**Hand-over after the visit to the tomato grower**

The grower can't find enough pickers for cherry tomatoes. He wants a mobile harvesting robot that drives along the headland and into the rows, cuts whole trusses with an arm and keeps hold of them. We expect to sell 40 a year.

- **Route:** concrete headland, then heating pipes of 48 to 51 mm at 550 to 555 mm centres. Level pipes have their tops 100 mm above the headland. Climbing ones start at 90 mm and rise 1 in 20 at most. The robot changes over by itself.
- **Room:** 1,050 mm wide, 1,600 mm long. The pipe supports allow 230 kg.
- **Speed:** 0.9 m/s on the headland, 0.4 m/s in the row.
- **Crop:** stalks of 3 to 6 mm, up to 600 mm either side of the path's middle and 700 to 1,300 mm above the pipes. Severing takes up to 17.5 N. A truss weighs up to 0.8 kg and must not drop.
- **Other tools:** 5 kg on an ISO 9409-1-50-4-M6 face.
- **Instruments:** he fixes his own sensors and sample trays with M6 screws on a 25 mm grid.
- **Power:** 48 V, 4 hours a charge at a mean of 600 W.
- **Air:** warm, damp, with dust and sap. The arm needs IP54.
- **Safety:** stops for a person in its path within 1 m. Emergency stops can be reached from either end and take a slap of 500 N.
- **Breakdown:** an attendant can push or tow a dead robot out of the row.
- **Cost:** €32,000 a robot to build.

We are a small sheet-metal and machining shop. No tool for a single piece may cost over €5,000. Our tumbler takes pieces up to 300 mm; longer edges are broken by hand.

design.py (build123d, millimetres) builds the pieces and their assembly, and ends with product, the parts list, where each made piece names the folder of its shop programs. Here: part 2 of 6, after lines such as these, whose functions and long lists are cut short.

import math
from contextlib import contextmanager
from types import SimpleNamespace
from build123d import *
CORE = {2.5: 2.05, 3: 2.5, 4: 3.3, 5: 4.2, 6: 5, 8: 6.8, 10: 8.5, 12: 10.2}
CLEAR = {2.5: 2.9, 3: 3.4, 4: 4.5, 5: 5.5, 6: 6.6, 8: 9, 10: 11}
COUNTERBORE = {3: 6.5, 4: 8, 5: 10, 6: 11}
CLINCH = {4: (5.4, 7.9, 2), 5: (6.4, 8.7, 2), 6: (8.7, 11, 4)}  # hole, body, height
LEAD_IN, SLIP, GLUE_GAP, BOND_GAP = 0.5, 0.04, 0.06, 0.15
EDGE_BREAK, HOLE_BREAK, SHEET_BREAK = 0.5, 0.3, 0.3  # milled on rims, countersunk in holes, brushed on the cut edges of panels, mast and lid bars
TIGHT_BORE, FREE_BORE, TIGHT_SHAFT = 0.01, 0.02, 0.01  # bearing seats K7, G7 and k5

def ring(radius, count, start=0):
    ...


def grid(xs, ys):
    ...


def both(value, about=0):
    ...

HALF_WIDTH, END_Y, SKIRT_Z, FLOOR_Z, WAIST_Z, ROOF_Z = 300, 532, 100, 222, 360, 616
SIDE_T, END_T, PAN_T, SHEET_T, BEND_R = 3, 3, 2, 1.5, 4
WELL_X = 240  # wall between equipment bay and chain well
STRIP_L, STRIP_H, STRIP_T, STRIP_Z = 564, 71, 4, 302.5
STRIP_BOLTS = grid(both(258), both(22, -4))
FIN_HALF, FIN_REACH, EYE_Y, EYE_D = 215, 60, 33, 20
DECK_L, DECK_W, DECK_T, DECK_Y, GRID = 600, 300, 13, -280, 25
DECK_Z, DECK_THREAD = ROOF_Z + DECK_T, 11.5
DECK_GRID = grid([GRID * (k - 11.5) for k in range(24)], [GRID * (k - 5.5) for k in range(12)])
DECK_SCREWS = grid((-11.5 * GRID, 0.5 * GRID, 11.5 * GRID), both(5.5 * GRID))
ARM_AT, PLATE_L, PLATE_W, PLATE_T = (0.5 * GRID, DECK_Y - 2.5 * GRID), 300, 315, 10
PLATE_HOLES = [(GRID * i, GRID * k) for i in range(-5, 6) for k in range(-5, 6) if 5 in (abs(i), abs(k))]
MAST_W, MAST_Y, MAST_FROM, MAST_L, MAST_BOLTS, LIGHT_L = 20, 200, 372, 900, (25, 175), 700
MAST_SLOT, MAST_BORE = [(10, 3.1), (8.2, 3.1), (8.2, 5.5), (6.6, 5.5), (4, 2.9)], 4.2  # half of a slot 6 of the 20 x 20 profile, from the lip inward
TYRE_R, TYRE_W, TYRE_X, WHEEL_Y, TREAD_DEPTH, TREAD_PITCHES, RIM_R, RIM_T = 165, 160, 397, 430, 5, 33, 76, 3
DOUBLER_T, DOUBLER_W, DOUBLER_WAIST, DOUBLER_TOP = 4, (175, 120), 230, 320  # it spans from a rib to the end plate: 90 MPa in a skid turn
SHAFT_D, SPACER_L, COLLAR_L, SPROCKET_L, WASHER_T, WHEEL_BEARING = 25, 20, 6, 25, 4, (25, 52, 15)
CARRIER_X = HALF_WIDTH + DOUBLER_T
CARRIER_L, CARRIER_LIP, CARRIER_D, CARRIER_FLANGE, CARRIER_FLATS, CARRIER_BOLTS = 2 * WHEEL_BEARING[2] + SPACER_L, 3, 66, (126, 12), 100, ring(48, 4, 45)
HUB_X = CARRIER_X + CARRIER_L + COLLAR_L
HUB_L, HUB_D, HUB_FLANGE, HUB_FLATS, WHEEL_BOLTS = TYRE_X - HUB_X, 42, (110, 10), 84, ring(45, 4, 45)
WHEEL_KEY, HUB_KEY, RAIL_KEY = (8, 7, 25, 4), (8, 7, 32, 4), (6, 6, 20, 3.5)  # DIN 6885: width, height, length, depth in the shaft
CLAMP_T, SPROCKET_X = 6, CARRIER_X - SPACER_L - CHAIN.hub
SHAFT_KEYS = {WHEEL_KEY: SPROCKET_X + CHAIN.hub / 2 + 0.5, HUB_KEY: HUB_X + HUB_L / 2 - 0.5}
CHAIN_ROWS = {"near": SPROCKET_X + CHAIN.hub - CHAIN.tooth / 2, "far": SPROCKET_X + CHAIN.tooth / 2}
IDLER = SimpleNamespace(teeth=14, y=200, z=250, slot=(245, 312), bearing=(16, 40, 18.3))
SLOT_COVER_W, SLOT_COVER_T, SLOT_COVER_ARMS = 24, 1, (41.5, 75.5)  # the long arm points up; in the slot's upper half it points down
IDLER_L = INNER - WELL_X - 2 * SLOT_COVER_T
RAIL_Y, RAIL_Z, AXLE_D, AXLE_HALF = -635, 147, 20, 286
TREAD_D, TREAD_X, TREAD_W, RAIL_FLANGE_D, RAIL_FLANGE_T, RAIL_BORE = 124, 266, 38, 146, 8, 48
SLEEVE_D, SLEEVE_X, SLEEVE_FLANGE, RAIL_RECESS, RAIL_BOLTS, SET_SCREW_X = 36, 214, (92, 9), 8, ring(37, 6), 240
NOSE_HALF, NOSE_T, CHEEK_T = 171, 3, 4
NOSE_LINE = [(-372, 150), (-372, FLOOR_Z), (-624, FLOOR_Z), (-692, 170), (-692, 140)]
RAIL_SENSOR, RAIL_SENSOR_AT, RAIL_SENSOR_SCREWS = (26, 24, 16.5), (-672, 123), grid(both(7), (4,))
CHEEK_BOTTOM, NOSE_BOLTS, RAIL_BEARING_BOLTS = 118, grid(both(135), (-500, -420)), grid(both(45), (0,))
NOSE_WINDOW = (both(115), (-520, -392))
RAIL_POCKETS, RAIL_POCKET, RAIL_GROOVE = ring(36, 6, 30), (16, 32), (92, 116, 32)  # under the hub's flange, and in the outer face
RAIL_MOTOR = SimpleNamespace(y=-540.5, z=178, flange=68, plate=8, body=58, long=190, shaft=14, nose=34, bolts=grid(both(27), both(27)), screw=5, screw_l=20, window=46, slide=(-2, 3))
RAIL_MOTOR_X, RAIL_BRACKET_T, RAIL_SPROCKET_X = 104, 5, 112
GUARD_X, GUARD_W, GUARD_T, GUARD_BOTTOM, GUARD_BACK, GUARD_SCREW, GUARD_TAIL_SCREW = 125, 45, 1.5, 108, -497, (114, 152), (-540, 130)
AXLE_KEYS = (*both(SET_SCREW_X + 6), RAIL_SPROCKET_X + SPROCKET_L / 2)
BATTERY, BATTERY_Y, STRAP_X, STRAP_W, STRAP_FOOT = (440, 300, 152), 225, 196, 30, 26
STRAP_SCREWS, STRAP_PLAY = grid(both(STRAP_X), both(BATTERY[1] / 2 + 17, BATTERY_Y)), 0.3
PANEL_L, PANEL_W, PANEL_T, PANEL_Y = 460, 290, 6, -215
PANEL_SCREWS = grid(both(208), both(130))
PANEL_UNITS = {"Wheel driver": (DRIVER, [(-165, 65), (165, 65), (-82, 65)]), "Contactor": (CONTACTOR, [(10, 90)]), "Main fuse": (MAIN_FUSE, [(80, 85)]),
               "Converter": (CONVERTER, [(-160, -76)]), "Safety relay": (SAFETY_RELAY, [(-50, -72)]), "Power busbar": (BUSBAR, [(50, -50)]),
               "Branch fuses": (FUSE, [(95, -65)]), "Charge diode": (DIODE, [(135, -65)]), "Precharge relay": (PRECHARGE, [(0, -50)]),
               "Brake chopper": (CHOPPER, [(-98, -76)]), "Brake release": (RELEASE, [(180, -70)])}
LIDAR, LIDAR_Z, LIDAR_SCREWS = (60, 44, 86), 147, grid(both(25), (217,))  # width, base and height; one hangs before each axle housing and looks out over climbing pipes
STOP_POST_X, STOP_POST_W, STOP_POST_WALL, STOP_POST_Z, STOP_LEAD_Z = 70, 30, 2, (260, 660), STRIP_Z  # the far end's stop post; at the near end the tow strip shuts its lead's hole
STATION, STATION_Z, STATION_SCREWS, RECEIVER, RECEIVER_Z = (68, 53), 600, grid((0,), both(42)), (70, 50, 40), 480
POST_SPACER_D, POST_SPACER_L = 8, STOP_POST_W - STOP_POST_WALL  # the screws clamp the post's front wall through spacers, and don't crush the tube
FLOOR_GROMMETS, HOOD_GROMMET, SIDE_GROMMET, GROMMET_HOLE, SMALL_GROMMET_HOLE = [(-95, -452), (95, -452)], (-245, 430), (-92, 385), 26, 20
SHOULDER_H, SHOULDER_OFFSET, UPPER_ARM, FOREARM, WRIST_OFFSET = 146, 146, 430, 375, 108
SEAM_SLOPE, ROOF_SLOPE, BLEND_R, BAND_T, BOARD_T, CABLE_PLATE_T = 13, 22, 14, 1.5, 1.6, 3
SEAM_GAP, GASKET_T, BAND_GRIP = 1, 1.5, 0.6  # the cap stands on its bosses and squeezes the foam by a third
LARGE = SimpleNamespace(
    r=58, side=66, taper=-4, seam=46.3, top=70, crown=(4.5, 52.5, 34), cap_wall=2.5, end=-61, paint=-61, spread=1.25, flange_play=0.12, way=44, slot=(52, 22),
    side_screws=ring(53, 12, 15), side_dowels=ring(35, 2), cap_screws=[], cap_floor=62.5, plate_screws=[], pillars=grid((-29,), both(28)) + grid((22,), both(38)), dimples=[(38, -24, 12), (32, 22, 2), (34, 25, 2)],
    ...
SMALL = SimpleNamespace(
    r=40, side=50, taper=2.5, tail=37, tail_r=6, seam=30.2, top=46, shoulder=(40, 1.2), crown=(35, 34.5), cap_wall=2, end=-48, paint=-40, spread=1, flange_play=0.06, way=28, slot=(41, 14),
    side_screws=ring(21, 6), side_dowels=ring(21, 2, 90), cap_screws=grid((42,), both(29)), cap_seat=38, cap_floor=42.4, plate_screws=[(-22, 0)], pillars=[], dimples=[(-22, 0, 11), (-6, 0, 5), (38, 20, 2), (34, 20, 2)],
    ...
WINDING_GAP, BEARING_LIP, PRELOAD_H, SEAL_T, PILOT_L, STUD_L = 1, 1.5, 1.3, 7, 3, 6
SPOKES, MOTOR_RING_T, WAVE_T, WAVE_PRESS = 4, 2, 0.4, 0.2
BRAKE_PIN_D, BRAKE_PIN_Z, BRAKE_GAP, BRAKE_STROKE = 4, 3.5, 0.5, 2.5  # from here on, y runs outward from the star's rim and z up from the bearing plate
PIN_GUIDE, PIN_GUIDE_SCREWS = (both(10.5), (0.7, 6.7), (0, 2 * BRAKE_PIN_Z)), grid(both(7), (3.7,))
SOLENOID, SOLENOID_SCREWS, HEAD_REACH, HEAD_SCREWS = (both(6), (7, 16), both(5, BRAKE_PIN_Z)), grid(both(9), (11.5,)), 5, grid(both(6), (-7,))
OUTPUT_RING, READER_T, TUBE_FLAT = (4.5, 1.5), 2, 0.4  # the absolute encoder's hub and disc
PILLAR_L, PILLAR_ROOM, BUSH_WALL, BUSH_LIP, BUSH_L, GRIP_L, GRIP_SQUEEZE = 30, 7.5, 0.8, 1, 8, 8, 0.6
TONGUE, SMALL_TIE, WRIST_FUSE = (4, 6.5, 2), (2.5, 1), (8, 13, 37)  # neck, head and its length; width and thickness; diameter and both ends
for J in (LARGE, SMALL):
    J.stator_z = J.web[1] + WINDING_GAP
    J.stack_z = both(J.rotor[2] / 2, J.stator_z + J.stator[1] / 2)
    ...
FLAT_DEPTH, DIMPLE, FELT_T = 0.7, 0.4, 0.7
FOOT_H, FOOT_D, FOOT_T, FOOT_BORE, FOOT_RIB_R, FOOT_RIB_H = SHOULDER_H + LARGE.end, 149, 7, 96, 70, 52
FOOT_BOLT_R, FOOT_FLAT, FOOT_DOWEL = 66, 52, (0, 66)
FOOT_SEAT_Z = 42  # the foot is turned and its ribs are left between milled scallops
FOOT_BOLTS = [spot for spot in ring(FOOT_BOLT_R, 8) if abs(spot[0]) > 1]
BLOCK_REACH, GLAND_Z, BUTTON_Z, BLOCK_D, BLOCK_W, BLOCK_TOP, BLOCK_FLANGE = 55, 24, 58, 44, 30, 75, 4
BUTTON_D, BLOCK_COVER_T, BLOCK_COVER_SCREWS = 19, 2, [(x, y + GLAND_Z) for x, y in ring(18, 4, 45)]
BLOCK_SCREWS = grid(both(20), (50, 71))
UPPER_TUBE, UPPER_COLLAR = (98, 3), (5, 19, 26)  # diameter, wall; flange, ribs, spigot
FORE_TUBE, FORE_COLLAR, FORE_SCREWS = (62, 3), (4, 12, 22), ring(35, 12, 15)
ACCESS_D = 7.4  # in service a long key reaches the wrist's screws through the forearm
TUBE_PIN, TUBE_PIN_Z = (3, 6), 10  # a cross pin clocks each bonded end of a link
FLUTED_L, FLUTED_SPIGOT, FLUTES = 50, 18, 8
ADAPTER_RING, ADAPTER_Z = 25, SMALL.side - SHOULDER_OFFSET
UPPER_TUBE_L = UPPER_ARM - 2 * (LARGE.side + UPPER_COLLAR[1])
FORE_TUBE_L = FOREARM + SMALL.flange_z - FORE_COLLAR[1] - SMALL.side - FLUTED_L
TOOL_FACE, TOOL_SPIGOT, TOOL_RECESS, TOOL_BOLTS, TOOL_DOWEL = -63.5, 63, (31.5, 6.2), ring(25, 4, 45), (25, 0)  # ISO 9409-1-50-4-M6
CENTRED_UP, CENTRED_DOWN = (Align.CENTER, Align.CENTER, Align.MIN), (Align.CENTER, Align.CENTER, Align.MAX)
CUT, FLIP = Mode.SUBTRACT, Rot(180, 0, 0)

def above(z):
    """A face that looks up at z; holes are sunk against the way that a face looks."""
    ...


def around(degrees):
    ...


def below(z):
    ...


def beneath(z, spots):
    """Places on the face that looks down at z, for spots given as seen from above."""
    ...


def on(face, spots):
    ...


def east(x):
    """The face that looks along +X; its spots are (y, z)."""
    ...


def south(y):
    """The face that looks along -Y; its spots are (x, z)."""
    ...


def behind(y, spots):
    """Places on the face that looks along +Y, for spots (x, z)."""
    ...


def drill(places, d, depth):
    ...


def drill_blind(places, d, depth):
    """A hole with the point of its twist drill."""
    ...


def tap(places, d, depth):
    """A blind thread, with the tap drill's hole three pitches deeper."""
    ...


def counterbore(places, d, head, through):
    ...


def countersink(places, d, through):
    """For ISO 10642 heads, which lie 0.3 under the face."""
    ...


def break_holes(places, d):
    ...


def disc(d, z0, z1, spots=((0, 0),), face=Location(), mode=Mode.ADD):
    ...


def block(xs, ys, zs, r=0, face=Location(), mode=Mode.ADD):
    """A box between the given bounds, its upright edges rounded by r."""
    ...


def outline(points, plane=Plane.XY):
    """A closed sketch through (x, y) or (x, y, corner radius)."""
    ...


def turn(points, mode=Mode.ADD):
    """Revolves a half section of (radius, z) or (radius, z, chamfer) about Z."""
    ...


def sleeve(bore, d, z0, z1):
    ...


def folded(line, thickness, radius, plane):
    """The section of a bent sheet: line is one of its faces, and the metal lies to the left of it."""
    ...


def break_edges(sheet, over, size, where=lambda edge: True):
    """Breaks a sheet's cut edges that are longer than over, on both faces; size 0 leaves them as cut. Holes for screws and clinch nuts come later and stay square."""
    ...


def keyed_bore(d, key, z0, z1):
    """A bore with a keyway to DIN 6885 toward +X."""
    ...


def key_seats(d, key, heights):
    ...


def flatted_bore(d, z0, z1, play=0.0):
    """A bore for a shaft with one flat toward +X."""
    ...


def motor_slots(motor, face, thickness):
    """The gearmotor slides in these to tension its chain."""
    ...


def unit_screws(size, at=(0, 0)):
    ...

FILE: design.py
def make_deck():
    with BuildPart() as deck:
        with BuildSketch(mode=Mode.PRIVATE) as plan:
            RectangleRounded(DECK_L, DECK_W, 4)
        for d, z0, z1 in ((CORE[6], 0, DECK_T - DECK_THREAD), (6, DECK_T - DECK_THREAD, DECK_T)):
            holes = [Wire.make_circle(d / 2, Plane(spot)) for spot in DECK_GRID if spot not in DECK_SCREWS]
            extrude(above(z0) * Face(plan.face().outer_wire(), holes), z1 - z0, dir=(0, 0, 1))
        chamfer(deck.faces().sort_by(Axis.Z)[-1].outer_wire().edges(), EDGE_BREAK)
        break_holes(on(above(DECK_T), [spot for spot in DECK_GRID if spot not in DECK_SCREWS]), 6)
        counterbore(on(above(DECK_T), DECK_SCREWS), 6, 6.5, DECK_T)
        break_holes(on(above(DECK_T), DECK_SCREWS), COUNTERBORE[6])
    return deck.part


def make_arm_plate():
    with BuildPart() as plate:
        block(both(PLATE_L / 2), both(PLATE_W / 2), (0, PLATE_T), 2)
        chamfer(plate.faces().filter_by(Plane.XY).edges(), EDGE_BREAK)
        drill(on(above(PLATE_T), PLATE_HOLES), CLEAR[6], PLATE_T)
        break_holes(on(above(PLATE_T), PLATE_HOLES), CLEAR[6])
        drill(on(above(PLATE_T), FOOT_BOLTS), 6, PLATE_T)
        drill(on(above(PLATE_T), [FOOT_DOWEL]), 5, PLATE_T)
    return plate.part


def make_tow_strip(edge=SHEET_BREAK):
    with BuildPart() as strip:
        block(both(STRIP_L / 2), both(STRIP_H / 2), (0, STRIP_T), 4)
        break_edges(strip, STRIP_T, edge)
        drill(on(above(STRIP_T), STRIP_BOLTS), CLEAR[8], STRIP_T)
    return strip.part


def make_tow_fin():
    with BuildPart() as fin:
        extrude(outline([(-FIN_HALF, 0), (-FIN_HALF, -4), (0, -FIN_REACH, 40), (FIN_HALF, -4), (FIN_HALF, 0)]), STRIP_T)
        drill([Pos(0, -EYE_Y, STRIP_T)], EYE_D, STRIP_T)
    return fin.part


def make_tow_eye():
    with BuildPart() as eye:
        sleeve(EYE_D, 36, 0, STRIP_T)
    return eye.part


def make_far_tow_eye():
    """Welded to the far end plate, where the stop post leaves no room for a tow strip."""
    with BuildPart() as eye:
        extrude(outline([(-45, 0), (-45, -10), (-20, -FIN_REACH, 15), (20, -FIN_REACH, 15), (45, -10), (45, 0)]), 2 * STRIP_T)
        drill([Pos(0, -EYE_Y, 2 * STRIP_T)], EYE_D, 2 * STRIP_T)
    return eye.part


def mast_outline():
    half, corner = MAST_W / 2, 1
    side = [(half, corner - half), *[(x, -y) for x, y in MAST_SLOT], *MAST_SLOT[::-1], (half, half - corner)]
    return [spot for cos, sin in ((1, 0), (0, 1), (-1, 0), (0, -1)) for spot in ((x * cos - y * sin, x * sin + y * cos) for x, y in side)]


def make_light_mast():
    """It carries only the light strip."""
    with BuildPart() as mast:
        extrude(outline(mast_outline()), MAST_L)
        chamfer(mast.faces().filter_by(Plane.XY).edges(), SHEET_BREAK)
        disc(MAST_BORE, 0, MAST_L, mode=CUT)
    return mast.part


def make_stop_post():
    """Holds the far end's stop button and the radio stop's receiver, whose leads run down inside it."""
    half, inside = STOP_POST_W / 2, STOP_POST_W / 2 - STOP_POST_WALL
    with BuildPart() as post:
        block(both(half), both(half), STOP_POST_Z, STOP_POST_WALL + 1)
        block(both(inside), both(inside), STOP_POST_Z, 1, mode=CUT)
        for d, spots in ((5, [(x, STATION_Z + z) for x, z in STATION_SCREWS]), (4, unit_screws(RECEIVER, (0, RECEIVER_Z)))):
            drill(behind(half, spots), CLEAR[d], STOP_POST_WALL)
            drill(on(south(-half), spots), POST_SPACER_D + 0.5, STOP_POST_WALL)
        drill(behind(half, grid((0,), (STATION_Z, RECEIVER_Z))), 11, STOP_POST_WALL)
        drill([south(-half) * Pos(0, STOP_LEAD_Z)], SMALL_GROMMET_HOLE + 2, STOP_POST_WALL)
    return post.part


def make_electrics_panel(edge=SHEET_BREAK):
    with BuildPart() as panel:
        block(both(PANEL_L / 2), both(PANEL_W / 2), (0, PANEL_T), 6)
        break_edges(panel, PANEL_T, edge)
        drill(on(above(PANEL_T), PANEL_SCREWS), 5, PANEL_T)
        units = [spot for size, spots in PANEL_UNITS.values() for at in spots for spot in unit_screws(size, at)]
        drill(on(above(PANEL_T), units), 4, PANEL_T)
        break_holes(beneath(0, units), 4)
    return panel.part


def make_battery_strap():
    half, top, end = BATTERY[1] / 2 + STRAP_PLAY, BATTERY[2], BATTERY[0] / 2 + STRAP_PLAY - STRAP_X
    with BuildPart() as strap:
        extrude(folded([(-half - STRAP_FOOT, 0), (-half, 0), (-half, top), (half, top), (half, 0), (half + STRAP_FOOT, 0)], PAN_T, BEND_R, Plane.YZ), STRAP_W / 2, both=True)
        extrude(folded([(0, top), (end, top), (end, top - 25)], PAN_T, BEND_R, Plane.XZ), STRAP_W, both=True)  # the tab that stops the battery's end
        drill(on(above(PAN_T), [(0, y - BATTERY_Y) for x, y in STRAP_SCREWS if x > 0]), CLEAR[6], PAN_T)
    return strap.part


# Tyre corners and their drives
def make_bearing_doubler():
    (foot, head), (bottom, waist, top) = (w / 2 for w in DOUBLER_W), (z - TYRE_R for z in (SKIRT_Z, DOUBLER_WAIST, DOUBLER_TOP))
    half = [(foot, bottom, 10), (foot, waist, 40), (head, top, 22)]
    with BuildPart() as doubler:
        extrude(outline(half + [(-x, y, r) for x, y, r in half[::-1]]), DOUBLER_T)
        block(both(head - 16), (waist + 18, top - 16), (0, DOUBLER_T), 15, mode=CUT)
        drill([above(DOUBLER_T)], 40, DOUBLER_T)
        drill(on(above(DOUBLER_T), CARRIER_BOLTS), CLEAR[8], DOUBLER_T)
    return doubler.part


def bearing_carrier_blank():
    seat, top, (flange_d, flange_t) = (WHEEL_BEARING[1] - TIGHT_BORE) / 2, CARRIER_L + CARRIER_LIP, CARRIER_FLANGE
    with BuildPart() as blank:
        turn([(seat, 0, LEAD_IN), (flange_d / 2, 0, LEAD_IN), (flange_d / 2, flange_t, 2), (CARRIER_D / 2, flange_t, 3), (CARRIER_D / 2, top, 1),
              (seat - 3, top, LEAD_IN), (seat - 3, CARRIER_L), (seat, CARRIER_L)])
    return blank.part


def make_bearing_carrier():
    """Both bearings sit in one bore, between its lip and the doubler."""
    with BuildPart() as carrier:
        add(bearing_carrier_blank())
        block(both(CARRIER_FLATS / 2), both(CARRIER_FLATS / 2), (0, CARRIER_L + CARRIER_LIP), mode=Mode.INTERSECT)
        drill(on(above(CARRIER_FLANGE[1]), CARRIER_BOLTS), 8, CARRIER_FLANGE[1])
    return carrier.part


def make_tyre_shaft():
    """Its z is the distance from the middle of the carrier."""
    r, inner, outer, collar = SHAFT_D / 2, SPROCKET_X + 1, TYRE_X - 1, HUB_X - COLLAR_L
    with BuildPart() as shaft:
        turn([(0, inner), (r - SLIP / 2, inner, 1), (r - SLIP / 2, CARRIER_X - 2), (r + TIGHT_SHAFT / 2, CARRIER_X - 1), (r + TIGHT_SHAFT / 2, collar), (16, collar, 0.3), (16, HUB_X, 0.3),
              (r - SLIP / 2, HUB_X), (r - SLIP / 2, outer, 1), (0, outer)])
        for key, z in SHAFT_KEYS.items():
            key_seats(SHAFT_D, key, [z])
        tap([below(inner), above(outer)], 8, 18)
    return shaft.part


def make_bearing_spacer():
    with BuildPart() as spacer:
        turn([(SHAFT_D / 2 + 0.1, 0, 0.3), (16, 0, 0.3), (16, SPACER_L, 0.3), (SHAFT_D / 2 + 0.1, SPACER_L, 0.3)])
    return spacer.part


def make_end_washer():
    with BuildPart() as washer:
        sleeve(CLEAR[8], 36, 0, WASHER_T)
    return washer.part


def tyre_hub_blank():
    flange_d, flange_t = HUB_FLANGE
    with BuildPart() as blank:
        turn([(SHAFT_D / 2, 0, LEAD_IN), (HUB_D / 2, 0, 1), (HUB_D / 2, HUB_L - flange_t, 3), (flange_d / 2, HUB_L - flange_t, 1), (flange_d / 2, HUB_L, 1),
              (24, HUB_L), (24, HUB_L + 4, LEAD_IN), (19, HUB_L + 4), (19, HUB_L), (SHAFT_D / 2, HUB_L, LEAD_IN)])
    return blank.part


def make_tyre_hub():
    with BuildPart() as hub:
        add(tyre_hub_blank())
        block(both(HUB_FLATS / 2), both(HUB_FLATS / 2), (0, HUB_L + 4), mode=Mode.INTERSECT)
        keyed_bore(SHAFT_D, HUB_KEY, 0, HUB_L)
        drill(on(above(HUB_L), WHEEL_BOLTS), 10, HUB_FLANGE[1])
    return hub.part


def idler_shoulder():
    return CHAIN_ROWS["far"] - IDLER.bearing[2] / 2 - WELL_X - SLOT_COVER_T


def make_idler_axle():
    """Spans the well, and is bolted to both its walls."""
    seat, start, length = (IDLER.bearing[0] + TIGHT_SHAFT) / 2, idler_shoulder(), IDLER_L
    with BuildPart() as axle:
        turn([(0, 0), (seat + 2, 0, LEAD_IN), (seat + 2, start), (seat, start), (seat, start + IDLER.bearing[2]), (seat - 0.25, start + IDLER.bearing[2] + 1), (seat - 0.25, length, LEAD_IN), (0, length)])
        tap([below(0), above(length)], 8, 15)
    return axle.part


def make_idler_spacer():
    """Keeps the idler against its axle's shoulder."""
    r, length = IDLER.bearing[0] / 2, IDLER_L - idler_shoulder() - IDLER.bearing[2] - 0.2
    with BuildPart() as spacer:
        turn([(r + 0.1, 0, 0.3), (r + 2, 0, 0.3), (r + 2, length, 0.3), (r + 0.1, length, 0.3)])
    return spacer.part


def make_slot_cover():
    """Shuts an idler's slot from inside the well, clamped between the axle's end and the wall."""
    short, long = SLOT_COVER_ARMS
    with BuildPart() as cover:
        block((-long, short), both(SLOT_COVER_W / 2), (0, SLOT_COVER_T), 4)
        drill([above(SLOT_COVER_T)], 8.4, SLOT_COVER_T)
    return cover.part


def make_rail_motor_clamp():
    """The tapped plate that slides with the gearmotor, on the other side of its bracket."""
    motor = RAIL_MOTOR
    with BuildPart() as plate:
        block(both(motor.flange / 2), both(motor.flange / 2), (0, CLAMP_T), 2)
        drill([above(CLAMP_T)], motor.window, CLAMP_T)
        drill(on(above(CLAMP_T), motor.bolts), motor.screw, CLAMP_T)
    return plate.part


# Rail axles
def axle_notch(thickness):
    """The axle comes in from below."""
    block(both(13, RAIL_Y), (CHEEK_BOTTOM - 20, RAIL_Z + 13), (0, thickness), 12.999, mode=CUT)


def make_rail_motor_bracket():
    """Also the inner wall of the chain's case; lies in (y, z) of the carrier."""
    back, front, bottom, top = GUARD_BACK - 5, NOSE_LINE[-1][0] + 12, GUARD_TAIL_SCREW[1] - 10, FLOOR_Z - NOSE_T
    with BuildPart() as bracket:
        extrude(outline([(back, bottom, 2), (back, top), (NOSE_LINE[2][0] + 4, top), (front, NOSE_LINE[-2][1] + 3), (front, bottom, 2)]), RAIL_BRACKET_T)
        axle_notch(RAIL_BRACKET_T)
        motor_slots(RAIL_MOTOR, Pos(RAIL_MOTOR.y, RAIL_MOTOR.z), RAIL_BRACKET_T)
        drill(on(above(RAIL_BRACKET_T), [GUARD_TAIL_SCREW]), 5, RAIL_BRACKET_T)
    return bracket.part


def make_axle_housing(edge=SHEET_BREAK):
    with BuildPart() as housing:
        extrude(folded(NOSE_LINE, NOSE_T, BEND_R, Plane.YZ), NOSE_HALF - CHEEK_T, both=True)
        block(*NOSE_WINDOW, (FLOOR_Z - NOSE_T, FLOOR_Z), 15, mode=CUT)
        break_edges(housing, NOSE_T, edge)
        drill(on(above(FLOOR_Z), NOSE_BOLTS), CLEAR[8], NOSE_T)
        drill(on(south(NOSE_LINE[-1][0]), [GUARD_SCREW]), CLINCH[5][0], NOSE_T)
    return housing.part


def make_scanner_plate():
    """Stands on the front of an axle housing and carries the scanner ahead of wheels and chain guard."""
    front = NOSE_LINE[-1][0]
    with BuildPart() as plate:
        block(both(LIDAR[0] / 2), (NOSE_LINE[-1][1], LIDAR_Z + LIDAR[2]), (0, NOSE_T), 4, south(front))
        drill(behind(front, LIDAR_SCREWS), CLEAR[3], NOSE_T)
    return plate.part


def make_axle_cheek(edge=SHEET_BREAK):
    """Lies in (y, z) of the carrier."""
    back, front, corner = NOSE_LINE[0], NOSE_LINE[-1], BEND_R + NOSE_T
    with BuildPart() as cheek:
        extrude(outline([(*back, 4), *[(*point, corner) for point in NOSE_LINE[1:-1]], (front[0], CHEEK_BOTTOM, 8), (RAIL_Y + 75, CHEEK_BOTTOM, 10)]), CHEEK_T)
        axle_notch(CHEEK_T)
        break_edges(cheek, CHEEK_T, edge)
        drill(on(Pos(RAIL_Y, RAIL_Z, CHEEK_T), RAIL_BEARING_BOLTS), CLEAR[10], CHEEK_T)
        drill(on(Pos(*RAIL_SENSOR_AT, CHEEK_T), RAIL_SENSOR_SCREWS), 3, CHEEK_T)
    return cheek.part


def make_chain_guard():
    """A tray round the rail chain, which comes off downward."""
    (front, lip), half, heel, roof = NOSE_LINE[-1], GUARD_W / 2, NOSE_LINE[-1][0] + 12, FLOOR_Z - NOSE_T - 8
    with BuildPart() as guard:
        line = [(front - GUARD_T, GUARD_SCREW[1] + 10), (front - GUARD_T, lip - 2), (heel, GUARD_BOTTOM), (GUARD_BACK, GUARD_BOTTOM), (GUARD_BACK, roof)]
        extrude(folded(line, GUARD_T, GUARD_T, Plane.YZ), half - 2 * GUARD_T - 1, both=True)
        with BuildPart():
            extrude(folded([(-half, roof), (-half, GUARD_BOTTOM), (half, GUARD_BOTTOM), (half, roof)], GUARD_T, GUARD_T, Plane(south(heel + 6))), heel + 12 - GUARD_BACK)
            extrude(outline([(heel, NOSE_LINE[-2][1]), (NOSE_LINE[2][0] + 10, roof + 1), (heel, roof + 1)], Plane.YZ), half, both=True, mode=CUT)
            block(both(AXLE_D / 2 + 2, RAIL_Y), (RAIL_Z - AXLE_D / 2 - 2, FLOOR_Z + 20), both(half), AXLE_D / 2, east(0), CUT)
            block((-half, 0), (front, GUARD_BACK), (lip, roof), mode=CUT)
        drill(on(south(front - GUARD_T), [(GUARD_SCREW[0] - GUARD_X, GUARD_SCREW[1])]), CLEAR[5], GUARD_T)
        drill(on(east(GUARD_T - half), [GUARD_TAIL_SCREW]), CLEAR[5], GUARD_T)
    return guard.part


def make_rail_axle():
    with BuildPart() as axle:
        disc(AXLE_D, -AXLE_HALF, AXLE_HALF)
        key_seats(AXLE_D, RAIL_KEY, AXLE_KEYS)
        tap([below(-AXLE_HALF), above(AXLE_HALF)], 8, 18)
    return axle.part


def make_rail_hub():
    """Its z is the distance from the middle of the carrier. The pipes push it outward, against the axle's end washer."""
    bore, (flange_d, flange_t), seat = AXLE_D / 2 + SLIP / 2, SLEEVE_FLANGE, TREAD_X + RAIL_RECESS
    with BuildPart() as hub:
        turn([(bore, SLEEVE_X, LEAD_IN), (SLEEVE_D / 2, SLEEVE_X, 1), (SLEEVE_D / 2, seat - flange_t, 2), (flange_d / 2, seat - flange_t, 1), (flange_d / 2, seat, LEAD_IN),
              (RAIL_BORE / 2 - SLIP, seat), (RAIL_BORE / 2 - SLIP, seat + 4, LEAD_IN), (SLEEVE_D / 2, seat + 4), (SLEEVE_D / 2, AXLE_HALF, LEAD_IN), (bore, AXLE_HALF, LEAD_IN)])
        keyed_bore(AXLE_D, RAIL_KEY, SLEEVE_X, AXLE_HALF)
        drill(on(above(seat), RAIL_BOLTS), 6, flange_t)
        drill([south(-SLEEVE_D / 2) * Pos(0, SET_SCREW_X)], 6, SLEEVE_D / 2)
    return hub.part


def rail_wheel_blank():
    wide, recess = TREAD_W + RAIL_FLANGE_T, SLEEVE_FLANGE[0] / 2 + 1
    with BuildPart() as blank:
        turn([(RAIL_BORE / 2, RAIL_RECESS, LEAD_IN), (recess, RAIL_RECESS), (recess, 0, 1), (TREAD_D / 2, 0, 2), (TREAD_D / 2, TREAD_W, 1.5), (RAIL_FLANGE_D / 2, TREAD_W + 1, 1.5),
              (RAIL_FLANGE_D / 2, wide, 1.5), (RAIL_BORE / 2, wide, 1)])
    return blank.part


def make_rail_wheel():
    wide, (inner, outer, deep) = TREAD_W + RAIL_FLANGE_T, RAIL_GROOVE
    with BuildPart() as wheel:
        add(rail_wheel_blank())
        turn([(inner / 2, wide - deep), (outer / 2, wide - deep), (outer / 2, wide), (inner / 2, wide)], CUT)
        drill(on(above(wide), RAIL_BOLTS), CLEAR[6], wide)
        drill(beneath(RAIL_RECESS, RAIL_POCKETS), *RAIL_POCKET)
    return wheel.part


# Joint housings and caps
def seam_plane(J, lift=0.0):
    return Plane(above(J.seam + lift) * Rot(0, -SEAM_SLOPE, 0))


def d_shape(r, end, tail, corner, z=0.0, slope=0.0):
    """The outline of a small cap: a circle drawn out toward the side flange, on a plane that rises along X."""
    lean = math.atan2(tail - corner, end - corner) + math.acos((r - corner) / math.hypot(end - corner, tail - corner))

    def spot(x, y, radius, angle, side):
        along = x + radius * math.cos(angle)
        return (along, side * (y + radius * math.sin(angle)), z + slope * along)

    with BuildLine() as rim:
        for side in (1, -1):
            ThreePointArc(*[spot(0, 0, r, angle, side) for angle in (math.pi, (math.pi + lean) / 2, lean)])
            Line(spot(0, 0, r, lean, side), spot(end - corner, tail - corner, corner, lean, side))
            ThreePointArc(*[spot(end - corner, tail - corner, corner, angle, side) for angle in (lean, lean / 2, 0)])
        Line(*[spot(end - corner, tail - corner, corner, 0, side) for side in (1, -1)])
    return Face(rim.wires()[0])


def neck_end(J):
    """Where the neighbouring joint's output flange seats in a housing with a collar."""
    return (SHOULDER_OFFSET if J is LARGE else WRIST_OFFSET) + J.flange_z


def side_reach(J, collar):
    return neck_end(J) + J.collar_l if collar else J.side

def housing_form(J, collar, stock=0.0):
    """The casting's outside: the barrel, and the side boss blended into it or, on a small joint, the rise that carries the cap."""
    reach, mouth = side_reach(J, collar), J.r - 0.2 - (0 if collar else max(J.taper, 0))
    root = J.r - 0.4 + min(J.taper, 0)
    with BuildPart() as form:
        disc(2 * J.r, J.end - 20, J.top + 20)
        with Locations(east(0) * around(90)):
            Cone(root, root + (mouth - root) * (reach + 20) / reach, reach + 20, align=CENTRED_UP)
        if J is LARGE:
            fillet(form.edges().filter_by(GeomType.BSPLINE), BLEND_R)
        else:
            extrude(d_shape(J.r - 0.2, J.side - 0.5, J.tail, J.tail_r, 8), J.top, dir=(0, 0, 1))
            if not collar:
                block((0, reach + stock), both(J.tail - J.tail_r), (8, J.top + 8))
        block((-2 * J.r, reach + stock), both(2 * J.r), (J.end - stock, J.top + stock), mode=Mode.INTERSECT)
    return form.part


def housing_bores(J):
    """Diameter, bottom and top of each step of the main bore. The stator's laminations stand on a ledge, its winding hangs free."""
    return [(J.ring_d + 1, J.end, J.ring[1]), (J.pilot_d, J.ring[1], J.web[0]), (J.bearing[1] - 4, J.web[0], J.bearing_z[0]), (J.bearing[1] + FREE_BORE, J.bearing_z[0], J.web[1]),
            (J.stator[0] - 2, J.web[1], J.stack_z[0]), (J.stator[0] + GLUE_GAP, J.stack_z[0], J.plate_z), (J.plate_d, J.plate_z, J.top)]


def radial_places(J, z, d, start=0):
    return [Rot(0, 0, start + 45 * k) * east(d / 2) * Pos(0, z) for k in range(8)]


def radial_z(J):
    return J.flange_z + J.collar_l / 2 + 0.3


def joint_housing(J, collar):
    with BuildPart() as housing:
        add(housing_form(J, collar))
        split(bisect_by=seam_plane(J), keep=Keep.BOTTOM)
        for d, bottom, top in housing_bores(J):
            disc(d, bottom, top, mode=CUT)
        if J.paint > J.end:
            turn([(J.r - BAND_T, J.end), (J.r + 1, J.end), (J.r + 1, J.paint), (J.r - BAND_T, J.paint)], CUT)
        tap(beneath(J.ring[1], J.ring_screws), J.ring_screw[0], J.ring_screw[1] - J.ring[1] + J.ring[0] + 1)
        tap(on(above(J.plate_z), J.plate_bolts), 3, 7)
        drill_blind(on(above(J.plate_z), J.post_spots + J.pillars), CLEAR[3], STUD_L - J.plate_t + 1)  # room for the standoffs' studs
        block((J.way_x, J.slot[0]), both(J.slot[1] / 2), (J.plate_z - 2, J.top), 5.2, mode=CUT)  # the through cable's plug passes here
        if J.cap_screws:
            disc(9, J.cap_seat, J.top, J.cap_screws, mode=CUT)
            tap(on(above(J.cap_seat), J.cap_screws), 3, 7)
        disc(J.way, J.way_x, J.side + 30, face=east(0), mode=CUT)
        if collar:
            seat = neck_end(J)
            with Locations(east(seat)):
                add(collar_waste(J), mode=CUT)
            if J is LARGE:
                disc(J.flange_d - 14, J.side, seat, face=east(0), mode=CUT)
            countersink([east(seat - J.flange_z) * place for place in radial_places(J, radial_z(J), J.collar_d, 22.5)], J.radial[0], 6)
        else:
            tap(on(east(J.side), J.side_screws), 4, 8 if J is LARGE else 7)
            drill(on(east(J.side), J.side_dowels), 5, 6)
    return housing.part


def collar_waste(J):
    with BuildPart() as waste:
        disc(J.flange_d, 0, J.collar_l)
        sleeve(J.collar_d, 2 * J.r + 2, 0, J.collar_l)
    return waste.part


def make_base_housing():
    return joint_housing(LARGE, True)


def make_arm_housing():
    return joint_housing(LARGE, False)


def make_wrist_housing():
    return joint_housing(SMALL, False)


def make_hand_housing():
    return joint_housing(SMALL, True)


def facet(side, wall):
    return Plane(Pos(0, side * (LARGE.crown[2] - 0.2 * wall), LARGE.top - wall) * Rot(-side * ROOF_SLOPE, 0, 0))


def large_cap_form(wall):
    """A leaning cone on the seam, with a flat crown between two sloping facets."""
    J = LARGE
    centre, crown_r, _ = J.crown
    with BuildPart() as form:
        with BuildSketch(seam_plane(J, SEAM_GAP - 0.2 * wall)):
            Ellipse((J.r - 0.2 - wall) / math.cos(math.radians(SEAM_SLOPE)), J.r - 0.2 - wall)
        with BuildSketch(Plane(Pos(centre, 0, J.top - wall))):
            Circle(crown_r - wall)
        loft()
        for side in (1, -1):
            split(bisect_by=facet(side, wall), keep=Keep.BOTTOM)
        if not wall:
            fillet([edge for face in form.faces().filter_by(GeomType.PLANE).sort_by(Axis.Z)[1:] for edge in face.edges() if edge.geom_type != GeomType.LINE], 3)
    return form.part


def small_cap_form(wall):
    J, slope = SMALL, math.tan(math.radians(SEAM_SLOPE))
    (waist, inset), (crown_r, crown_tail), end = J.shoulder, J.crown, J.side - 0.5 - wall
    with BuildPart() as form:
        loft([d_shape(J.r - 0.2 - wall, end, J.tail - wall, J.tail_r - wall, J.seam + SEAM_GAP - 0.2 * wall, slope),
              d_shape(J.r - inset - wall, end - 0.3, J.tail - 1 - wall, J.tail_r - wall, waist - wall / 2, (J.top - 2.5 - waist) / J.side),
              d_shape(crown_r - wall / 2, end - 2, crown_tail - wall / 2, J.tail_r - wall, J.top - wall)], ruled=True)
    return form.part


def cap_form(J, wall=0.0):
    """The cap's outside, or with a wall the room in it."""
    return large_cap_form(wall) if J is LARGE else small_cap_form(wall)


def cap_bosses(J):
    """Spot and foot of each screw boss; they stand on the housing, on the cable plate, or on pillars of their own that pass the board without touching it."""
    return [(spot, J.cap_seat) for spot in J.cap_screws] + [(spot, J.cable_plate_top) for spot in J.plate_screws] + [(spot, J.plate_top + PILLAR_L) for spot in J.pillars]


def cap_casting(J):
    with BuildPart() as cap:
        add(cap_form(J))
        add(cap_form(J, J.cap_wall), mode=CUT)
        for spot, foot in cap_bosses(J):
            disc(9.5 if J is LARGE else 8.4, foot, J.top - 1, [spot])
        for side in (1, -1) if J is LARGE else ():
            split(bisect_by=facet(side, 0), keep=Keep.BOTTOM)
    return cap.part


def joint_cap(J):
    with BuildPart() as cap:
        add(cap_casting(J))
        for spot, foot in cap_bosses(J):
            counterbore([Pos(*spot, J.top)], 3, J.top - J.cap_floor, J.top - foot)
        for x, y, d in J.dimples:
            disc(d, J.top - DIMPLE, J.top, [(x, y)], mode=CUT)
    return cap.part


def make_large_cap():
    return joint_cap(LARGE)


def make_small_cap():
    return joint_cap(SMALL)


def cap_gasket(J):
    """Lies in the seam's plane, and is drawn at its free thickness."""
    stretch, seam = 1 / math.cos(math.radians(SEAM_SLOPE)), seam_plane(J)
    with BuildPart() as gasket:
        with BuildSketch():
            for inset, mode in ((0.3, Mode.ADD), (4.8, CUT)):
                r = J.r - inset
                if J is LARGE:
                    Ellipse(r * stretch, r, mode=mode)
                else:
                    add(seam.to_local_coords(d_shape(r, J.side - inset - 0.3, J.tail - inset, J.tail_r - inset / 2, J.seam, math.tan(math.radians(SEAM_SLOPE)))), mode=mode)
        extrude(amount=GASKET_T)
        if J.cap_screws:
            disc(9.5, 0, GASKET_T, [(x * stretch, y) for x, y in J.cap_screws], mode=CUT)
    return gasket.part


def make_large_cap_gasket():
    return cap_gasket(LARGE)


def make_small_cap_gasket():
    return cap_gasket(SMALL)


def joint_band(J, bottom, top):
    """A slit ring over the collar's screws, and on a small joint over its gap too. It is drawn at its free size, and springs off for service."""
    with BuildPart() as band:
        sleeve(2 * (J.r - BAND_T) - BAND_GRIP, 2 * J.r - BAND_GRIP, bottom, top)
        block((0, J.r), both(0.3), (bottom, top), mode=CUT)
    return band.part


def make_shoulder_band():
    return joint_band(LARGE, LARGE.flange_z, LARGE.end - 0.5)


def make_elbow_band():
    return joint_band(LARGE, LARGE.end - ADAPTER_RING + 1, LARGE.end - 0.5)


def make_wrist_band():
    return joint_band(SMALL, SMALL.flange_z + 0.5, SMALL.paint)


def make_gap_seal():
    """Oiled felt that shuts the running gap of a large joint, drawn at its free thickness."""
    with BuildPart() as seal:
        sleeve(LARGE.ring_d + 1, 2 * LARGE.r - 0.6, 0, FELT_T)
    return seal.part


# Inside the joints
def rotor_shaft_blank(J):
    """From the front: the seal's land, wave generator, bearing, magnets, bearing, and the tail for brake and encoder."""
    bore, land, nose, seat, body, tail = (d / 2 for d in (J.shaft_bore, J.seal_d, J.nose_d - SLIP, J.bearing[0] + TIGHT_SHAFT, J.rotor[0] - GLUE_GAP, J.tail_d - SLIP))
    (bottom, top), rest, front, back = J.shaft_z, J.stack_z[0], J.bearing_z[0] + J.bearing[2], J.bearing_z[1]
    with BuildPart() as blank:
        turn([(bore, bottom), (land, bottom, LEAD_IN), (land, J.cam_z[0]), (nose, J.cam_z[0], 0.3), (nose, J.cam_z[1]), (seat, J.cam_z[1], 0.3), (seat, front), (body, front),
              (body, rest - 2), (body + 2, rest - 2), (body + 2, rest), (body, rest), (body, back, 0.3), (seat, back), (seat, J.clutch_z, 0.3), (tail, J.clutch_z), (tail, top, 0.3), (bore, top)])
    return blank.part


def shaft_flats(J):
    """Height over the axis and ends of the flats for the wave generator and for the clutch."""
    return [((d - SLIP) / 2 - FLAT_DEPTH, zs) for d, zs in ((J.nose_d, J.cam_z), (J.tail_d, (J.clutch_z, J.shaft_z[1])))]


def rotor_shaft(J):
    with BuildPart() as shaft:
        add(rotor_shaft_blank(J))
        turn([(J.circlip[0] / 2, J.groove_z[0]), (J.tail_d, J.groove_z[0]), (J.tail_d, J.groove_z[1]), (J.circlip[0] / 2, J.groove_z[1])], CUT)
        for x, zs in shaft_flats(J):
            block((x, J.nose_d), both(J.nose_d / 2), zs, mode=CUT)
    return shaft.part


def solenoid_pocket(J):
    (_, half), (start, _), (floor, _) = SOLENOID
    return both(half + 0.5), (J.star_r + start - 1.5, J.plate_d), (J.plate_top + floor - 0.2, J.plate_top)


def bearing_plate(J):
    """The rear bearing slides in its boss, against a wave spring."""
    seat, boss, r, floor = (J.bearing[1] + FREE_BORE) / 2, J.bearing[1] / 2 + 2.5, J.plate_d / 2 - SLIP / 2, J.bearing_z[1] + J.bearing[2] + PRELOAD_H
    with BuildPart() as plate:
        turn([(seat, J.bearing_z[1], 0.3), (boss, J.bearing_z[1], 0.3), (boss, J.plate_z), (r, J.plate_z, LEAD_IN), (r, J.plate_top, LEAD_IN), (seat - 2.5, J.plate_top), (seat - 2.5, floor), (seat, floor)])
        face = above(J.plate_top)
        drill(on(face, J.plate_bolts), CLEAR[3], J.plate_t)
        drill(on(face, J.post_spots + J.pillars) + on(J.brake_at, PIN_GUIDE_SCREWS), 3, J.plate_t)
        drill(on(J.brake_at, SOLENOID_SCREWS) + on(J.head_at, HEAD_SCREWS), 2.5, J.plate_t)
        block(*solenoid_pocket(J), 2.1, mode=CUT)
        block((J.way_x - 10, J.plate_d), both(J.slot[1] / 2), (J.plate_z, J.plate_top), 5.2, mode=CUT)  # for the motor's leads and the through cable
    return plate.part


def brake_star(J):
    """It turns on the clutch's hub. It is light, and its tapered spokes spring when they meet the pin."""
    (bore, d, thick), (root, tip, blend) = J.star, J.spoke
    heel = root / 2 + (root - tip) / (2 * J.star_r - d)
    spoke = outline([(d / 2 - 1, -heel), (J.star_r, -tip / 2), (J.star_r, tip / 2), (d / 2 - 1, heel)])
    with BuildPart() as star:
        with BuildSketch() as plan:
            Circle(d / 2)
            with PolarLocations(0, SPOKES, 180 / SPOKES):
                add(spoke)
            fillet(plan.vertices().filter_by(lambda corner: abs(math.hypot(corner.X, corner.Y) - d / 2) < 0.01 and abs(corner.Y) > 0.01), blend)
        extrude(amount=thick)
        drill([above(thick)], bore, thick)
    return star.part


def clutch_hub(J):
    """Stands on the rotor shaft's shoulder; its spigot centres the star, and is lower than the star is thick."""
    (bore, d, thick), face = J.star, J.clutch[0]
    with BuildPart() as hub:
        disc(d, 0, face)
        disc(bore - 0.2, face, face + thick - 0.2)
        flatted_bore(J.tail_d, 0, face + thick, 0.05)
    return hub.part


def clutch_washer(J):
    with BuildPart() as washer:
        disc(math.ceil(J.spring[1] + 1), 0, J.clutch[1])
        flatted_bore(J.tail_d, 0, J.clutch[1], 0.1)
    return washer.part


def make_pin_guide():
    """Takes the star's blow 2 mm from where it strikes the pin, and keeps it from the solenoid."""
    with BuildPart() as guide:
        block(*PIN_GUIDE)
        drill([south(PIN_GUIDE[1][0]) * Pos(0, BRAKE_PIN_Z)], BRAKE_PIN_D, PIN_GUIDE[1][1])
        drill(on(above(PIN_GUIDE[2][1]), PIN_GUIDE_SCREWS), CLEAR[3], PIN_GUIDE[2][1])
    return guide.part


def centre_tube_blank(J):
    """Its tip is turned down for the absolute encoder's ring and for the bearing that guides it."""
    (bottom, top), outside, bore, tip = J.tube_z, J.tube[0] / 2, J.tube[1] / 2, (J.guide[0] - FREE_BORE) / 2
    with BuildPart() as blank:
        turn([(bore, bottom), (outside, bottom), (outside, J.tip_z), (tip, J.tip_z), (tip, top, 0.3), (bore, top)])
    return blank.part


def centre_tube(J):
    with BuildPart() as tube:
        add(centre_tube_blank(J))
        block((J.guide[0] / 2 - TUBE_FLAT, J.tube[0]), both(J.tube[0] / 2), J.tube_flat, mode=CUT)  # the ring's set screw finds its zero here
    return tube.part


def tube_bush(J):
    """Lines the centre tube's mouth, where the cores bend toward the board."""
    seat, lip, top = J.tube[1] / 2 - BOND_GAP / 2, J.guide[0] / 2 - 0.1, BUSH_LIP + 0.2
    bore = seat - BUSH_WALL
    with BuildPart() as bush:
        revolve(outline([(bore, -BUSH_L), (seat, -BUSH_L), (seat, 0), (lip, 0), (lip, top), (bore, top, J.mouth)], Plane.XZ), Axis.Z)
    return bush.part


def cable_plate(J):
    """Carries the centre tube's bearing, which centres the absolute encoder's board. The cable is tied down on its tongue, so that no twist reaches the plug."""
    (neck, head, long), throat = TONGUE, J.tie_x + SMALL_TIE[0] / 2 + 0.25
    with BuildPart() as plate:
        with BuildSketch():
            Circle(J.encoder_d / 2 + 2)
            for x, y in J.post_spots + J.plate_screws:
                SlotCenterPoint((x / 2, y / 2), (x, y), 9)
            Rectangle(throat, neck, align=(Align.MIN, Align.CENTER))
            with Locations((throat + long / 2, 0)):
                RectangleRounded(long, head, 0.5)
        extrude(amount=CABLE_PLATE_T)
        drill([above(CABLE_PLATE_T)], J.guide[1] + GLUE_GAP, CABLE_PLATE_T)  # the thin bearing is bonded in with retaining compound
        drill(on(above(CABLE_PLATE_T), J.post_spots), CLEAR[3], CABLE_PLATE_T)
        for spot in J.plate_screws:
            drill([Pos(*spot, CABLE_PLATE_T)], 3, CABLE_PLATE_T)
    return plate.part


def board_r(J):
    return J.post_r + 4


def board_bore(J):
    return J.guide[0] + 4


def servo_board(J):
    with BuildPart() as board:
        sleeve(board_bore(J), 2 * board_r(J), 0, BOARD_T)
        drill(on(above(BOARD_T), J.post_spots), 3.2, BOARD_T)
        for x, y in J.pillars:
            block((math.hypot(x, y) - PILLAR_ROOM / 2, J.plate_d), both(PILLAR_ROOM / 2), (0, BOARD_T), PILLAR_ROOM / 2 - 0.25, around(math.degrees(math.atan2(y, x))), CUT)
    return board.part


def make_large_rotor_shaft():
    return rotor_shaft(LARGE)


def make_small_rotor_shaft():
    return rotor_shaft(SMALL)


def make_large_bearing_plate():
    return bearing_plate(LARGE)


def make_small_bearing_plate():
    return bearing_plate(SMALL)


def make_large_brake_star():
    return brake_star(LARGE)


def make_small_brake_star():
    return brake_star(SMALL)


def make_large_clutch_hub():
    return clutch_hub(LARGE)


def make_small_clutch_hub():
    return clutch_hub(SMALL)


def make_large_clutch_washer():
    return clutch_washer(LARGE)


def make_small_clutch_washer():
    return clutch_washer(SMALL)


def make_large_centre_tube():
    return centre_tube(LARGE)


def make_small_centre_tube():
    return centre_tube(SMALL)


def make_large_tube_bush():
    return tube_bush(LARGE)


def make_small_tube_bush():
    return tube_bush(SMALL)


def make_large_cable_plate():
    return cable_plate(LARGE)


def make_small_cable_plate():
    return cable_plate(SMALL)


def make_large_servo_board():
    return servo_board(LARGE)


def make_small_servo_board():
    return servo_board(SMALL)


# Output flanges, foot and links
def flange_hub(J, z, floor):
    """The half section from the reducer's face, over the pilot, down the centre tube's seat to floor."""
    pilot, seat, stop = (J.out_bore - SLIP) / 2, (J.tube[0] + GLUE_GAP) / 2, z - J.end + J.tube_z[0]
    return [(pilot, z), (pilot, z + PILOT_L, LEAD_IN), (seat, z + PILOT_L, 0.3), (seat, stop), (J.tube[1] / 2, stop), (J.tube[1] / 2, floor)]


def head_seat(J):
    """How far under the reducer's face the output screws' heads bear."""
    return J.flange_t - J.out_screw[0] - 0.5


def output_flange(J):
    r = (J.flange_d - J.flange_play) / 2
    with BuildPart() as flange:
        turn([(r, J.flange_z, LEAD_IN), (r, J.end, LEAD_IN), *flange_hub(J, J.end, J.flange_z)])
        counterbore(beneath(J.flange_z, J.out_screws), J.out_screw[0], J.flange_t - head_seat(J), J.flange_t)
        tap(radial_places(J, radial_z(J), J.flange_d), J.radial[0], J.radial[1] - (J.collar_d - J.flange_d) / 2 + 1.5)
    return flange.part


def make_large_output_flange():
    return output_flange(LARGE)


def make_wrist_flange():
    return output_flange(SMALL)


def make_forearm_flange():
    J = SMALL
    with BuildPart() as flange:
        turn([(15, J.flange_z - 2, LEAD_IN), (15, J.flange_z), (J.collar_d / 2, J.flange_z, 0.3), (J.collar_d / 2, J.end - 1, 0.3), (J.out_d / 2, J.end - 1), (J.out_d / 2, J.end),
              *flange_hub(J, J.end, J.flange_z - 2)])
        counterbore(beneath(J.flange_z, J.out_screws), 3, J.flange_t - head_seat(J), J.flange_t)
        drill(beneath(J.flange_z, FORE_SCREWS), 3, J.flange_t)
    return flange.part


def make_tool_flange():
    """ISO 9409-1-50-4-M6."""
    J, (recess_d, recess) = SMALL, TOOL_RECESS
    with BuildPart() as flange:
        turn([(recess_d / 2, TOOL_FACE + recess), (recess_d / 2, TOOL_FACE, 1), ((TOOL_SPIGOT - 0.03) / 2, TOOL_FACE, 1), ((TOOL_SPIGOT - 0.03) / 2, TOOL_FACE + 6.5), (J.collar_d / 2, TOOL_FACE + 6.5, 0.3),
              (J.collar_d / 2, J.end - 1, 0.3), (J.out_d / 2, J.end - 1), (J.out_d / 2, J.end), *flange_hub(J, J.end, TOOL_FACE + recess)])
        counterbore(beneath(TOOL_FACE, J.out_screws), 3, J.end - TOOL_FACE - head_seat(J), J.end - TOOL_FACE)
        tap(beneath(TOOL_FACE, TOOL_BOLTS), 6, 9)
        drill(beneath(TOOL_FACE, [TOOL_DOWEL]), 6, recess)
    return flange.part


def foot_blank():
    J, roof = LARGE, FOOT_H - LARGE.flange_t
    with BuildPart() as blank:
        turn([(FOOT_BORE / 2, roof), (FOOT_BORE / 2, 0, LEAD_IN), (FOOT_D / 2, 0, LEAD_IN), (FOOT_D / 2, FOOT_T, 1), (FOOT_RIB_R, FOOT_T), (J.r + 3, FOOT_RIB_H - 18), (J.r, FOOT_RIB_H),
              (J.r, FOOT_H - 0.5, LEAD_IN), (J.out_d / 2, FOOT_H - 0.5), (J.out_d / 2, FOOT_H), *flange_hub(J, FOOT_H, roof)])
    return blank.part


def make_arm_foot():
    J, roof = LARGE, FOOT_H - LARGE.flange_t
    with BuildPart() as foot:
        add(foot_blank())
        for k in range(8):  # a wide scallop at each bolt and a narrow one between leave the ribs
            block((J.r + 0.5, FOOT_D), both(13), (FOOT_T, FOOT_RIB_H), 11, Rot(0, 0, 45 * k), CUT)
            block((J.r + 2, FOOT_D + 20), both(8.5), (FOOT_T, FOOT_RIB_H), 8.4, Rot(0, 0, 45 * k + 22.5), CUT)
        block(both(FOOT_D / 2), (-FOOT_D, -FOOT_FLAT), (FOOT_SEAT_Z, FOOT_H - 6), mode=CUT)
        block(both(BLOCK_D / 2 + 2), (-FOOT_D, -FOOT_FLAT), (0, FOOT_H - 6), mode=CUT)
        drill(on(above(FOOT_T), FOOT_BOLTS), CLEAR[6], FOOT_T)
        drill(on(above(FOOT_T), [FOOT_DOWEL]), 5.05, FOOT_T)
        counterbore(beneath(roof, J.out_screws), J.out_screw[0], J.flange_t - head_seat(J), J.flange_t)
        drill(on(south(-FOOT_FLAT), [(0, GLAND_Z)]), 18, 10)
        drill(on(south(-FOOT_FLAT), [(0, BUTTON_Z)]), 9, 10)
        tap(on(south(-FOOT_FLAT), BLOCK_SCREWS), 3, 7)
    return foot.part


def connector_outline():
    with BuildSketch() as plan:
        with Locations((0, GLAND_Z)):
            Circle(BLOCK_D / 2)
        with Locations((0, (GLAND_Z + BLOCK_TOP) / 2)):
            RectangleRounded(BLOCK_W, BLOCK_TOP - GLAND_Z, 6)
        fillet(plan.vertices().filter_by(lambda v: abs(abs(v.X) - BLOCK_W / 2) < 0.01 and GLAND_Z < v.Y < GLAND_Z + BLOCK_D / 2), 6.5)
    return plan.sketch


def make_connector_block():
    """Carries the main cable's gland and the enable button; z points away from the foot."""
    reach = BLOCK_REACH - BLOCK_COVER_T
    with BuildPart() as part:
        extrude(connector_outline(), reach)
        extrude(outline([(-BLOCK_D / 2, GLAND_Z), (BLOCK_D / 2, GLAND_Z), (25, BLOCK_TOP + 2, 4), (-25, BLOCK_TOP + 2, 4)]), BLOCK_FLANGE)
        drill([Pos(0, GLAND_Z, reach)], 20, 12)
        drill([Pos(0, GLAND_Z, reach)], 18.5, reach)
        drill([Pos(0, BUTTON_Z, reach)], BUTTON_D, 16)
        drill([Pos(0, BUTTON_Z, reach)], BUTTON_D - 1, reach)
        drill(on(above(BLOCK_FLANGE), BLOCK_SCREWS), CLEAR[3], BLOCK_FLANGE)
        tap(on(above(reach), BLOCK_COVER_SCREWS), 2.5, 5)
    return part.part


def make_connector_cover():
    with BuildPart() as cover:
        extrude(connector_outline(), BLOCK_COVER_T)
        for z, d in ((GLAND_Z, 20), (BUTTON_Z, BUTTON_D)):
            drill([Pos(0, z, BLOCK_COVER_T)], d + 0.5, BLOCK_COVER_T)
        drill(on(above(BLOCK_COVER_T), BLOCK_COVER_SCREWS), CLEAR[2.5], BLOCK_COVER_T)
    return cover.part


def pin_face(tube, z, angle=0):
    """Where a link's cross pin goes in."""
    return around(angle) * south(-tube[0] / 2) * Pos(0, z)


def ribbed_collar(d, tube, sizes, screws, scallop, pilot, pin_angle=0):
    """A flange with ribs between its screws and a spigot that is bonded into the tube. scallop: width and corner radius of a pocket; pilot: the half section at its middle."""
    (flange, ribs, spigot), outside, inside = sizes, tube[0] / 2, tube[0] / 2 - tube[1] - BOND_GAP
    with BuildPart() as collar:
        turn([*pilot, (d / 2, 0, 0.3), (d / 2, flange + 1), (outside + 0.5, ribs), (inside, ribs), (inside, ribs + spigot, LEAD_IN), (inside - 3, ribs + spigot), (inside - 3, flange)])
        for x, y in screws:
            block((outside + 0.25, d), both(scallop[0] / 2), (flange, ribs), scallop[1], Rot(0, 0, math.degrees(math.atan2(y, x))), CUT)
        drill(on(above(flange), screws), CLEAR[4 if d > 100 else 3], flange)
        drill([pin_face(tube, ribs + TUBE_PIN_Z, pin_angle)], TUBE_PIN[0], TUBE_PIN[1] + 2)
    return collar.part


def make_upper_arm_collar():
    r, flange = (LARGE.way - 2 * SLIP) / 2, UPPER_COLLAR[0]
    with BuildPart() as collar:
        add(ribbed_collar(2 * LARGE.r, UPPER_TUBE, UPPER_COLLAR, LARGE.side_screws, (20, 5.2), [(r - 3, flange), (r - 3, -3), (r, -3, LEAD_IN), (r, 0)]))
        drill(on(above(flange), LARGE.side_dowels), 5.05, flange)
    return collar.part


def make_forearm_collar():
    with BuildPart() as collar:
        add(ribbed_collar(2 * SMALL.r - 1, FORE_TUBE, FORE_COLLAR, FORE_SCREWS, (12, 4.2), [(15 + SLIP, FORE_COLLAR[0]), (15 + SLIP, 0, LEAD_IN)], -90))
        drill(on(above(FORE_COLLAR[0]) * around(90), SMALL.side_screws), ACCESS_D, FORE_COLLAR[0])
    return collar.part


def link_tube(tube, length):
    with BuildPart() as part:
        sleeve(tube[0] - 2 * tube[1], tube[0], 0, length)
        drill([pin_face(tube, z) for z in (TUBE_PIN_Z, length - TUBE_PIN_Z)], TUBE_PIN[0], TUBE_PIN[1])
    return part.part


def make_upper_arm_tube():
    return link_tube(UPPER_TUBE, UPPER_TUBE_L)


def make_forearm_tube():
    return link_tube(FORE_TUBE, FORE_TUBE_L)


def make_fluted_sleeve():
    r, inside, pilot = FORE_TUBE[0] / 2 - 0.5, FORE_TUBE[0] / 2 - FORE_TUBE[1] - BOND_GAP, SMALL.way / 2 - SLIP
    with BuildPart() as part:
        turn([(pilot - 3, 6), (pilot - 3, -3), (pilot, -3, LEAD_IN), (pilot, 0), (r, 0, LEAD_IN), (r, FLUTED_L), (inside, FLUTED_L), (inside, FLUTED_L + FLUTED_SPIGOT, LEAD_IN),
              (inside - 2.5, FLUTED_L + FLUTED_SPIGOT), (inside - 2.5, 6)])
        disc(14, 0, FLUTED_L, ring(r + 4.7, FLUTES, 22.5), mode=CUT)
        drill(on(above(6), SMALL.side_screws), CLEAR[4], 6)
        drill(on(above(6), SMALL.side_dowels), 5.05, 6)
        drill([pin_face(FORE_TUBE, FLUTED_L + TUBE_PIN_Z)], TUBE_PIN[0], TUBE_PIN[1] + 2)
    return part.part
